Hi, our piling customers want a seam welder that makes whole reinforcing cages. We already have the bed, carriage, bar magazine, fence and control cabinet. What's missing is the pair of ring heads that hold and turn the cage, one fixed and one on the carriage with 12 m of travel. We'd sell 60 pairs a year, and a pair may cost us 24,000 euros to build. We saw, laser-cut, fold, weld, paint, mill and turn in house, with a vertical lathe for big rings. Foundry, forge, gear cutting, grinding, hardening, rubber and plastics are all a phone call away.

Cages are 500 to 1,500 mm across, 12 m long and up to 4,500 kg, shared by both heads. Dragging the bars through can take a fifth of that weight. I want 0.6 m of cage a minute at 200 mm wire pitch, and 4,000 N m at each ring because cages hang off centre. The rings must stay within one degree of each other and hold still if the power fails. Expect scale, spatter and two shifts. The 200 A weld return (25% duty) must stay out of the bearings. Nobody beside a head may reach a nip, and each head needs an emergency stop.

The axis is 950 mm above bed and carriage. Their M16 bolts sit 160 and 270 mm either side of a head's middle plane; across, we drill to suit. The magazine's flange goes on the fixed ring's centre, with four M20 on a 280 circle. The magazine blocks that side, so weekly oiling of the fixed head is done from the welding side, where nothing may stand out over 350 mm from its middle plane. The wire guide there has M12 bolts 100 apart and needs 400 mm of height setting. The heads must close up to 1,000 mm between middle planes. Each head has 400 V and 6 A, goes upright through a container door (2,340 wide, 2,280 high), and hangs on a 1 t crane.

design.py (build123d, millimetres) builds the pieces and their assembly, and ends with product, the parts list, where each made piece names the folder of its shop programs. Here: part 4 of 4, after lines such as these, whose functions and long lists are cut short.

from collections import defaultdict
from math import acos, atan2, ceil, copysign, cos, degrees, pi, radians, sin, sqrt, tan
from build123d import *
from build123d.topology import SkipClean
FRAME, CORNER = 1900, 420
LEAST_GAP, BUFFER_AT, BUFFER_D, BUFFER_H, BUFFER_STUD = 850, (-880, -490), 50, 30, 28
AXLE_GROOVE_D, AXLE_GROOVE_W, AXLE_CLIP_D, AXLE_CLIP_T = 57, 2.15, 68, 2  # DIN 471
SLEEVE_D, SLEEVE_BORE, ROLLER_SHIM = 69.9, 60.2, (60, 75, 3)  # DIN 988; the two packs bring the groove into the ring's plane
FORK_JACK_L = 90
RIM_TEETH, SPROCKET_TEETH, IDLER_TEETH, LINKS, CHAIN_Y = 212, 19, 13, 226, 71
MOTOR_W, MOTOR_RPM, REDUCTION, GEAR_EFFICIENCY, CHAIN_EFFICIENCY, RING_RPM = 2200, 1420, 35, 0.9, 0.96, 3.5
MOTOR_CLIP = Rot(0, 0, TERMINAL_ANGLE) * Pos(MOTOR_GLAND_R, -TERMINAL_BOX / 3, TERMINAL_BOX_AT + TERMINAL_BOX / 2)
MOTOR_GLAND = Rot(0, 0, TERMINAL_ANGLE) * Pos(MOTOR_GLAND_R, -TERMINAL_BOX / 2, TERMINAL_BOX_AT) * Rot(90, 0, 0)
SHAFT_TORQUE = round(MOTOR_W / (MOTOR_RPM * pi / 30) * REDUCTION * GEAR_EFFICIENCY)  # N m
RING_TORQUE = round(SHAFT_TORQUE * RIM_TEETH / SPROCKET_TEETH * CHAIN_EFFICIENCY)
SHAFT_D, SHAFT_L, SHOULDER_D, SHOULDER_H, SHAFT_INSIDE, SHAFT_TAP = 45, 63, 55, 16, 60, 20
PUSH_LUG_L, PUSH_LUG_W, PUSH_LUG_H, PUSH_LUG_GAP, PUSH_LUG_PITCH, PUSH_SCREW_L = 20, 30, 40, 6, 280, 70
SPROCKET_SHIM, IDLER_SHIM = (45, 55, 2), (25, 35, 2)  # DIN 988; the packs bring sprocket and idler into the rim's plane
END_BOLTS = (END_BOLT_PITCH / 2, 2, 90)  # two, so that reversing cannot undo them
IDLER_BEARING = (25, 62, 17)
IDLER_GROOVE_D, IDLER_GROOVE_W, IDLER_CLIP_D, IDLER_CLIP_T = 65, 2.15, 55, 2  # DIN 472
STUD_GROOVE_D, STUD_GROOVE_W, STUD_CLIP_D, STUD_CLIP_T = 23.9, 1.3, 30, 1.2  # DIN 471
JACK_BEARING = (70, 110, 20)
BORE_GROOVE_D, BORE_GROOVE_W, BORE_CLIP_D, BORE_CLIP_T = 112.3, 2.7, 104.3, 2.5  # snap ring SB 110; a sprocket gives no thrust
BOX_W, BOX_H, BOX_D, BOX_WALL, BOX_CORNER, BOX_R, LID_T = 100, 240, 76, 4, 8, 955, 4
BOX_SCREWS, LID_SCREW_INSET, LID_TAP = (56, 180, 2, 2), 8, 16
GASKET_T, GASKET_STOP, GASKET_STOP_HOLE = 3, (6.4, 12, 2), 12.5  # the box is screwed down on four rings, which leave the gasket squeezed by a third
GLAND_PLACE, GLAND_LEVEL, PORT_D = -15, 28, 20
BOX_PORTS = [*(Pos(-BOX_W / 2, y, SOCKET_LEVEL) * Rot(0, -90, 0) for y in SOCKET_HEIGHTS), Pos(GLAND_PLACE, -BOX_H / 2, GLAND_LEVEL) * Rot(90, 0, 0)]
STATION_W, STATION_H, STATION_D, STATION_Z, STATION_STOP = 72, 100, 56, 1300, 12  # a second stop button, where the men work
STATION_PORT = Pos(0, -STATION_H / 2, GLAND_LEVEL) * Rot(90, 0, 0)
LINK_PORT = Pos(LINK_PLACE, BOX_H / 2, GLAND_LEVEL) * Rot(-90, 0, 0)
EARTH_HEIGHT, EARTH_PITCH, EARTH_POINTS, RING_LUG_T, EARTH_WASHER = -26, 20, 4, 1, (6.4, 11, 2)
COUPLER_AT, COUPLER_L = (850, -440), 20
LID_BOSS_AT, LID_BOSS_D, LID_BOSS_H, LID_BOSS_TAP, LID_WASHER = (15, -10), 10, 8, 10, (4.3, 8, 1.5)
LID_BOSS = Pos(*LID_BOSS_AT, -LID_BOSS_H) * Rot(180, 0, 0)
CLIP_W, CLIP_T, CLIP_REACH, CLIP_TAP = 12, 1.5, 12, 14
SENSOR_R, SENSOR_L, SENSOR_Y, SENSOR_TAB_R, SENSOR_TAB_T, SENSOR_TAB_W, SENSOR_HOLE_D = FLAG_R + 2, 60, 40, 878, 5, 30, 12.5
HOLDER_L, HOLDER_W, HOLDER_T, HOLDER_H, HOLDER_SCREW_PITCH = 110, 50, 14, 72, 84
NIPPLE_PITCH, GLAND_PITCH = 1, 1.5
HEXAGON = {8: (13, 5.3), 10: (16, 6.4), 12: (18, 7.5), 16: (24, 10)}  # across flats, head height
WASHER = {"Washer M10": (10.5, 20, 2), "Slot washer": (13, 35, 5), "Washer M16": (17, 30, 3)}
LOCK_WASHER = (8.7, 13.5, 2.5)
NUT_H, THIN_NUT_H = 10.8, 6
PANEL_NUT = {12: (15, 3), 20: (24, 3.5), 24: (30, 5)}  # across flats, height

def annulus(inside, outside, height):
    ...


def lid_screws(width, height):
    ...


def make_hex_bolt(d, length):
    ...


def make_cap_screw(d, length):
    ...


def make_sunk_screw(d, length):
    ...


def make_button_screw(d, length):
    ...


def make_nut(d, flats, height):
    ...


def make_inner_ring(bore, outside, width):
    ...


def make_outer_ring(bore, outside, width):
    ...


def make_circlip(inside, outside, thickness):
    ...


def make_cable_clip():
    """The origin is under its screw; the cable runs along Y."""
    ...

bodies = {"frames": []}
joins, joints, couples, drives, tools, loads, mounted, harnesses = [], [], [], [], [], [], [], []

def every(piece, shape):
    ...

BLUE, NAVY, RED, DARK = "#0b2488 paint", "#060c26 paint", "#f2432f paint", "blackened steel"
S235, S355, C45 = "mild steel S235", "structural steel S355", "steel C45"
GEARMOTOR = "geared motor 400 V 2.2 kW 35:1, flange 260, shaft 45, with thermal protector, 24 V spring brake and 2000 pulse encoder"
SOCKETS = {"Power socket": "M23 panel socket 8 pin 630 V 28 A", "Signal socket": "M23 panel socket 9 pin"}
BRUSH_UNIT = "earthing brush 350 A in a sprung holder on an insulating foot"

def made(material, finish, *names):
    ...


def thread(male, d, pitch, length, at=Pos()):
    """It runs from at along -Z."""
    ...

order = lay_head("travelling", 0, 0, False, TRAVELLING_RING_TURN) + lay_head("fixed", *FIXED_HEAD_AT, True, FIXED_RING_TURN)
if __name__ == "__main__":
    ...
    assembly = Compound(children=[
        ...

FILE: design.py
        *every("Jack bearing inner ring", make_inner_ring(*JACK_BEARING)),  # Jack bearing inner ring
        *every("Jack bearing outer ring", make_outer_ring(*JACK_BEARING)),  # Jack bearing outer ring
        *every("Idler bearing inner ring", make_inner_ring(*IDLER_BEARING)),  # Idler bearing inner ring
        *every("Idler bearing outer ring", make_outer_ring(*IDLER_BEARING)),  # Idler bearing outer ring
        *every("Idler circlip", make_circlip(IDLER_CLIP_D, IDLER_GROOVE_D, IDLER_CLIP_T)),  # Idler circlip
        *every("Stud circlip", make_circlip(STUD_GROOVE_D, STUD_CLIP_D, STUD_CLIP_T)),  # Stud circlip
        *every("Axle circlip", make_circlip(AXLE_GROOVE_D, AXLE_CLIP_D, AXLE_CLIP_T)),  # Axle circlip
        *every("Housing circlip", make_circlip(BORE_CLIP_D, BORE_GROOVE_D, BORE_CLIP_T)),  # Housing circlip
        *every("Axle screw", make_sunk_screw(10, 30)),  # Axle screw

        *every("End plate screw", make_cap_screw(10, 30)),  # End plate screw
        *every("Hub screw", make_hex_bolt(12, 35)),  # Hub screw
        *every("Rim screw", make_sunk_screw(12, 30)),  # Rim screw
        *every("Lug screw", make_cap_screw(16, 70)),  # Lug screw
        *every("Housing screw", make_cap_screw(8, 25)),  # Housing screw
        *every("Sheet screw", make_button_screw(6, 8)),  # Sheet screw
        *every("Guard screw", make_button_screw(6, 12)),  # Guard screw
        *every("Box screw", make_cap_screw(6, 16)),  # Box screw
        *every("Spacer ring", annulus(*GASKET_STOP)),  # Spacer ring
        *every("Station screw", make_cap_screw(6, 12)),  # Station screw
        *every("Clip screw", make_cap_screw(6, 12)),  # Clip screw
        *every("Earth screw", make_cap_screw(6, 12)),  # Earth screw
        *every("Earth washer", annulus(*EARTH_WASHER)),  # Earth washer
        *every("Lid earth screw", make_cap_screw(4, 10)),  # Lid earth screw
        *every("Lid earth washer", annulus(*LID_WASHER)),  # Lid earth washer
        *every("Cable clip", make_cable_clip()),  # Cable clip
        *every("Lid screw", make_cap_screw(4, 16)),  # Lid screw
        *every("Fork bolt", make_hex_bolt(12, 60)),  # Fork bolt
        *every("Fork jack screw", make_hex_bolt(12, FORK_JACK_L)),  # Fork jack screw
        *every("Tension screw", make_hex_bolt(12, PUSH_SCREW_L)),  # Tension screw
        *every("Motor plate bolt", make_hex_bolt(12, 40)),  # Motor plate bolt
        *every("Shaft end bolt", make_hex_bolt(8, 25)),  # Shaft end bolt
        *every("Motor bolt", make_hex_bolt(10, 30)),  # Motor bolt
        *every("Pad bolt", make_hex_bolt(10, 12)),  # Pad bolt
        *every("Holder bolt", make_hex_bolt(8, 20)),  # Holder bolt
        *every("Lock nut", make_nut(12, HEXAGON[12][0], NUT_H)),  # Lock nut
        *every("Sensor nut", make_nut(12, HEXAGON[12][0], THIN_NUT_H)),  # Sensor nut
        *every("Panel nut M12", make_nut(12, *PANEL_NUT[12])),  # Panel nut M12
        *every("Panel nut M20", make_nut(20, *PANEL_NUT[20])),  # Panel nut M20
        *every("Panel nut M24", make_nut(24, *PANEL_NUT[24])),  # Panel nut M24
        *every("Lock washer", annulus(*LOCK_WASHER)),  # Lock washer
        *every("Washer M10", annulus(*WASHER["Washer M10"])),  # Washer M10
        *every("Slot washer", annulus(*WASHER["Slot washer"])),  # Slot washer
        *every("Washer M16", annulus(*WASHER["Washer M16"])),  # Washer M16
    ])

    product = {
        "name": "Ring heads of a reinforcing cage seam welder",
        "yearly": 60,
        "part_of": "reinforcing cage welding line",
        "pieces": {
            **made(S235, BLUE, "Sill", "Top beam", "Right post", "Brush post", "Diagonal", "Lower corner plate", "Drive corner plate",
                   "Upper corner plate", "Wide foot", "Narrow foot", "Foot rib", "Inner rib", "Foot gusset", "Post stiffener", "Side pad",
                   "Bracket channel", "Bracket web", "Bracket cap", "Fork pad", "Motor pad", "Tension lug", "Sensor tab", "Motor plate",
                   "Drive foot", "Inner gusset", "Buffer post", "Buffer cap", "Earth bar", "Cover tab", "Guard lug", "Face sheet", "Box sheet", "Socket sheet",
                   "Seam strap", "Box pad", "Axle baffle", "Fork baffle", "Oil sheet", "Oil pipe"),
            **made("foam", "black rubber", "Box gasket"),
            "Coupler tab": {"folder": "sensor_tab", "material": S235, "finish": BLUE},
            "Roller hatch": {"folder": "opening_cover", "material": S235, "finish": BLUE},
            "Sprocket cover": {"folder": "opening_cover", "material": S235, "finish": NAVY},
            **made(S235, NAVY, "Nip guard"),
            **made(S235, "#3a3b36 paint", "Axle saddle", "Axle end plate"),
            **made(S235, RED, "Drum", "Track web", "Rim boss", "Zero flag", "Flange boss",
                   "Plain hub disc", "Slotted hub disc", "Drilled hub disc", "Magazine hub disc"),
            **made(S355, RED, "Hub block", "Spoke", "Spoke lug", "Toothed rim"),
            **made(S355, BLUE, "Idler stud"),
            **made(S355, "#3a2420 paint", "Tyre"),
            **made(S355, DARK, "Bearing housing", "Bearing spacer"),
            **made(S235, DARK, "Fork plate", "Fork cheek", "Fork shim", "End washer"),
            **made(C45, DARK, "Lower axle", "Upper axle", "Drive sprocket", "Idler sprocket", "Jack shaft", "Axle sleeve"),
            **made(C45, "steel", "Roller"),
            "Gearmotor case": {"bought": GEARMOTOR, "finish": "#24508f paint", "material": "cast iron", "grams": 76000,
                               "threads": [thread(False, PORT_D, GLAND_PITCH, 10, MOTOR_GLAND), thread(False, 6, 1, CLIP_TAP, MOTOR_CLIP)]},
            "Gearmotor shaft": {"bought": GEARMOTOR, "finish": "steel", "material": C45, "grams": 2150,
                                "threads": [thread(False, 8, 1.25, SHAFT_TAP, Pos(0, 0, SHAFT_L) * at) for at in PolarLocations(*END_BOLTS)]},
            "Chain": {"bought": f"roller chain 80 (16A-1), {LINKS} links", "finish": DARK, "material": C45, "grams": 14800},
            "Key": {"bought": "parallel key DIN 6885 A 14 x 9 x 50", "finish": "steel", "material": C45, "grams": 46},
            "Roller bearing inner ring": {"bought": "BEARING 6212"},  # open, clearance C3
            "Roller bearing outer ring": {"bought": "BEARING 6212"},
            "Roller seal": {"bought": "radial shaft seal DIN 3760 A 60 x 110 x 8, NBR", "finish": "black rubber", "material": "rubber NBR", "grams": 75},
            "Sleeve seal": {"bought": "radial shaft seal DIN 3760 A 70 x 110 x 8, NBR", "finish": "black rubber", "material": "rubber NBR", "grams": 65},
            **{name: {"bought": f"shim rings DIN 988 {bore} x {outside}, a pack {height} thick", "finish": DARK, "material": "steel DC01", "grams": grams}
               for name, (bore, outside, height), grams in (("Roller shim", ROLLER_SHIM, 37), ("Sprocket shim", SPROCKET_SHIM, 12), ("Idler shim", IDLER_SHIM, 7))},
            "Buffer": {"bought": "rubber buffer 50 x 30 with a steel stud M10 x 28", "finish": "black rubber", "material": "rubber NR", "grams": 110,
                       "threads": [thread(True, 10, 1.5, BUFFER_STUD)]},
            "Jack bearing inner ring": {"bought": "BEARING 6014"},  # sealed and greased for life
            "Jack bearing outer ring": {"bought": "BEARING 6014"},
            "Idler bearing inner ring": {"bought": "BEARING 6305"},  # sealed and greased for life, clearance C3
            "Idler bearing outer ring": {"bought": "BEARING 6305"},
            "Idler circlip": {"bought": "circlip DIN 472 62 x 2", "finish": DARK, "material": "spring steel", "grams": 11, "flexible": True},
            "Stud circlip": {"bought": "circlip DIN 471 25 x 1.2", "finish": DARK, "material": "spring steel", "grams": 2, "flexible": True},
            "Axle circlip": {"bought": "circlip DIN 471 60 x 2", "finish": DARK, "material": "spring steel", "grams": 13, "flexible": True},
            "Housing circlip": {"bought": "circlip for bores, snap ring SB 110 x 2.5", "finish": DARK, "material": "spring steel", "grams": 26, "flexible": True},
            "Grease nipple": {"bought": "grease nipple DIN 71412 A M8 x 1", "finish": "zinc steel", "material": C45, "grams": 5, "threads": [thread(True, 8, 1, 5.5)]},
            # Screws of spokes, hub discs and rim are 10.9. Those with no lock washer or nut take thread locker, except those of lid and guards.
            "Axle screw": {"bought": "ISO10642 M10x30", "finish": DARK},
            "End plate screw": {"bought": "ISO4762 M10x30", "finish": DARK},
            "Hub screw": {"bought": "ISO4017 M12x35", "finish": DARK},
            "Rim screw": {"bought": "ISO10642 M12x30", "finish": DARK},
            "Lug screw": {"bought": "ISO4762 M16x70", "finish": DARK},
            "Housing screw": {"bought": "ISO4762 M8x25"},
            "Sheet screw": {"bought": "ISO7380 M6x8", "finish": DARK},
            "Guard screw": {"bought": "ISO7380 M6x12", "finish": DARK},
            "Box screw": {"bought": "ISO4762 M6x16", "finish": "zinc steel"},
            "Spacer ring": {"bought": "spacer washer 6.4 x 12 x 2", "finish": "zinc steel", "material": "steel DC01", "grams": 1.3},
            "Station screw": {"bought": "ISO4762 M6x12", "finish": "zinc steel"},
            "Clip screw": {"bought": "ISO4762 M6x12"},
            "Earth screw": {"bought": "ISO4762 M6x12", "finish": "zinc steel"},
            "Earth washer": {"bought": "serrated lock washer DIN 6798 A for M6", "finish": "zinc steel", "material": "spring steel", "grams": 0.4},
            "Lid earth screw": {"bought": "ISO4762 M4x10", "finish": "zinc steel"},
            "Lid earth washer": {"bought": "serrated lock washer DIN 6798 A for M4", "finish": "zinc steel", "material": "spring steel", "grams": 0.15},
            "Cable clip": {"bought": "P-clip for a 7 mm cable, M6 hole", "finish": "black plastic", "material": "PA6", "grams": 0.7},
            "Lid screw": {"bought": "ISO4762 M4x16"},
            "Fork bolt": {"bought": "ISO4017 M12x60"},
            "Fork jack screw": {"bought": f"ISO4017 M12x{FORK_JACK_L}", "finish": DARK},
            "Tension screw": {"bought": f"ISO4017 M12x{PUSH_SCREW_L}"},
            "Motor plate bolt": {"bought": "ISO4017 M12x40"},
            "Shaft end bolt": {"bought": "ISO4017 M8x25", "finish": DARK},
            "Motor bolt": {"bought": "ISO4017 M10x30"},
            "Pad bolt": {"bought": "ISO4017 M10x12"},
            "Holder bolt": {"bought": "ISO4017 M8x20"},
            "Lock nut": {"bought": "ISO4032 M12"},
            "Sensor nut": {"bought": "ISO4035 M12x1"},
            **{f"Panel nut M{d}": {"bought": f"brass lock nut M{d} x 1.5 for glands and sockets", "finish": "nickel", "material": "brass C360", "grams": grams,
                                   "threads": [thread(False, d, GLAND_PITCH, height, Pos(0, 0, height))]}
               for (d, (_, height)), grams in zip(PANEL_NUT.items(), (2, 5, 13))},
            "Lock washer": {"bought": "wedge lock washer pair DIN 25201 for M8", "finish": DARK, "material": C45, "grams": 1.5},
            "Washer M10": {"bought": "ISO7089 M10"},
            "Slot washer": {"bought": "hardened clamping washer DIN 6340 for M12, 13 x 35 x 5", "finish": DARK, "material": C45, "grams": 33},
            "Washer M16": {"bought": "ISO7089 M16", "finish": DARK},  # 300 HV
            "Connector box": {"bought": "die-cast enclosure 100 x 240 x 80 IP65", "finish": "grey paint", "material": "aluminium A380", "grams": 780,
                              "threads": [*(thread(False, PORT_D, GLAND_PITCH, BOX_WALL, seat) for seat in BOX_PORTS), thread(False, 12, GLAND_PITCH, BOX_WALL, LINK_PORT),
                                          *(thread(False, 4, 0.7, LID_TAP, Pos(0, 0, BOX_D) * at) for at in lid_screws(BOX_W, BOX_H))]},
            "Connector box lid": {"bought": "enclosure lid 100 x 240 with seal and earth boss", "finish": "grey paint", "material": "aluminium A380", "grams": 250,
                                  "threads": [thread(False, 4, 0.7, LID_BOSS_TAP, LID_BOSS)]},
            "Station box": {"bought": "flanged die-cast enclosure 72 x 100 x 60 IP65", "finish": "grey paint", "material": "aluminium A380", "grams": 320,
                            "threads": [thread(False, 12, GLAND_PITCH, BOX_WALL, STATION_PORT),
                                        *(thread(False, 4, 0.7, LID_TAP, Pos(0, 0, STATION_D) * at) for at in lid_screws(STATION_W, STATION_H))]},
            "Station lid": {"bought": "enclosure lid 72 x 100 with seal", "finish": "grey paint", "material": "aluminium A380", "grams": 70},
            "Stop button": {"bought": "emergency stop mushroom head 40 for a 22 mm hole", "finish": "red plastic", "material": "PA6", "grams": 35, "threads": [thread(True, 22, 1, 17)]},
            "Stop collar": {"bought": "yellow collar 60 for a 22 mm hole", "finish": "yellow plastic", "material": "ABS", "grams": 4},
            "Stop contacts": {"bought": "contact block, 2 NC, 24 V 2 A", "finish": "black plastic", "material": "PA6", "grams": 30, "threads": [thread(False, 22, 1, 14)]},
            **{name: {"bought": unit, "finish": "nickel", "material": "brass C360", "grams": 45, "threads": [thread(True, 20, 1.5, 10)]} for name, unit in SOCKETS.items()},
            **{f"{name} insert": {"bought": unit, "finish": "black plastic", "material": "PA6", "grams": 10} for name, unit in SOCKETS.items()},
            "Motor gland": {"bought": "EMC cable gland M20 x 1.5 with a screen contact", "finish": "nickel", "material": "brass C360", "grams": 55,
                            "threads": [thread(True, PORT_D, GLAND_PITCH, 8)]},
            "Encoder coupler": {"bought": "screened M12 bulkhead coupler 8 pin", "finish": "nickel", "material": "brass C360", "grams": 30,
                                "threads": [thread(True, 12, 1, COUPLER_L)]},
            "Sensor gland": {"bought": "GLAND M12"},
            "Stop gland": {"bought": "GLAND M12"},
            "Zero sensor": {"bought": "inductive sensor M12 x 1, 4 mm, 24 V PNP, with lead", "finish": "nickel", "material": "brass C360", "grams": 30,
                            "threads": [thread(True, 12, 1, SENSOR_L - 4, Pos(0, 0, SENSOR_L - 4))]},
            "Brush holder": {"bought": BRUSH_UNIT, "finish": "black paint", "material": "brass CC754S", "grams": 700,
                             "threads": [thread(False, 8, 1.25, HOLDER_T, Pos(0, 0, HOLDER_T) * at) for at in GridLocations(HOLDER_SCREW_PITCH, 0, 2, 1)]},
            "Brush": {"bought": BRUSH_UNIT, "finish": "graphite", "material": "graphite", "grams": 400},
            "Return socket": {"bought": "insulated welding cable socket 400 A for a 13 mm pin", "finish": "black plastic", "material": "brass C360", "grams": 110,
                              "threads": [thread(True, 24, 1.5, 20)]},
        },
        "bodies": bodies,
        "joins": joins,
        "joints": joints,
        "couples": couples,
        "drives": drives,
        "tools": tools,
        "stands": False,
        "mounted": mounted,
        "harnesses": harnesses,
        "order": order,
        "show": [{"move": {"travelling ring": 15, "fixed ring": 15}, "seconds": 1.2},
                 {"move": {"travelling ring": 180, "fixed ring": 180}, "seconds": 8, "steady": True}],
        "spec": {
            "grams": 1740000,
            "mates": [["Drive sprocket-1", "keyed hub 45"], ["Jack shaft-1", "keyed hub 45"], ["Jack shaft-1", "keyed shaft 45"],
                      ["Jack shaft-1", "shaft seat 6014"], ["Bearing housing-1", "housing seat 6014"], ["Connector box lid-1", "22 hole"],
                      ["Station lid-1", "22 hole"], ["Sensor tab-1", "sensor bracket M12"]],
            "work": [{"drive": f"{name} drive", "by": "motor", "rated": 1000 * SHAFT_TORQUE,
                      "out": f"{name} ring", "travel": 360 * SPROCKET_TEETH / RIM_TEETH, "newtons": 1000 * RING_TORQUE} for name in ("travelling", "fixed")],
            "loads": loads,
            "size": [None, None, FRAME],
            "volts": 400,
            "watts": 2 * MOTOR_W,
        },
    }
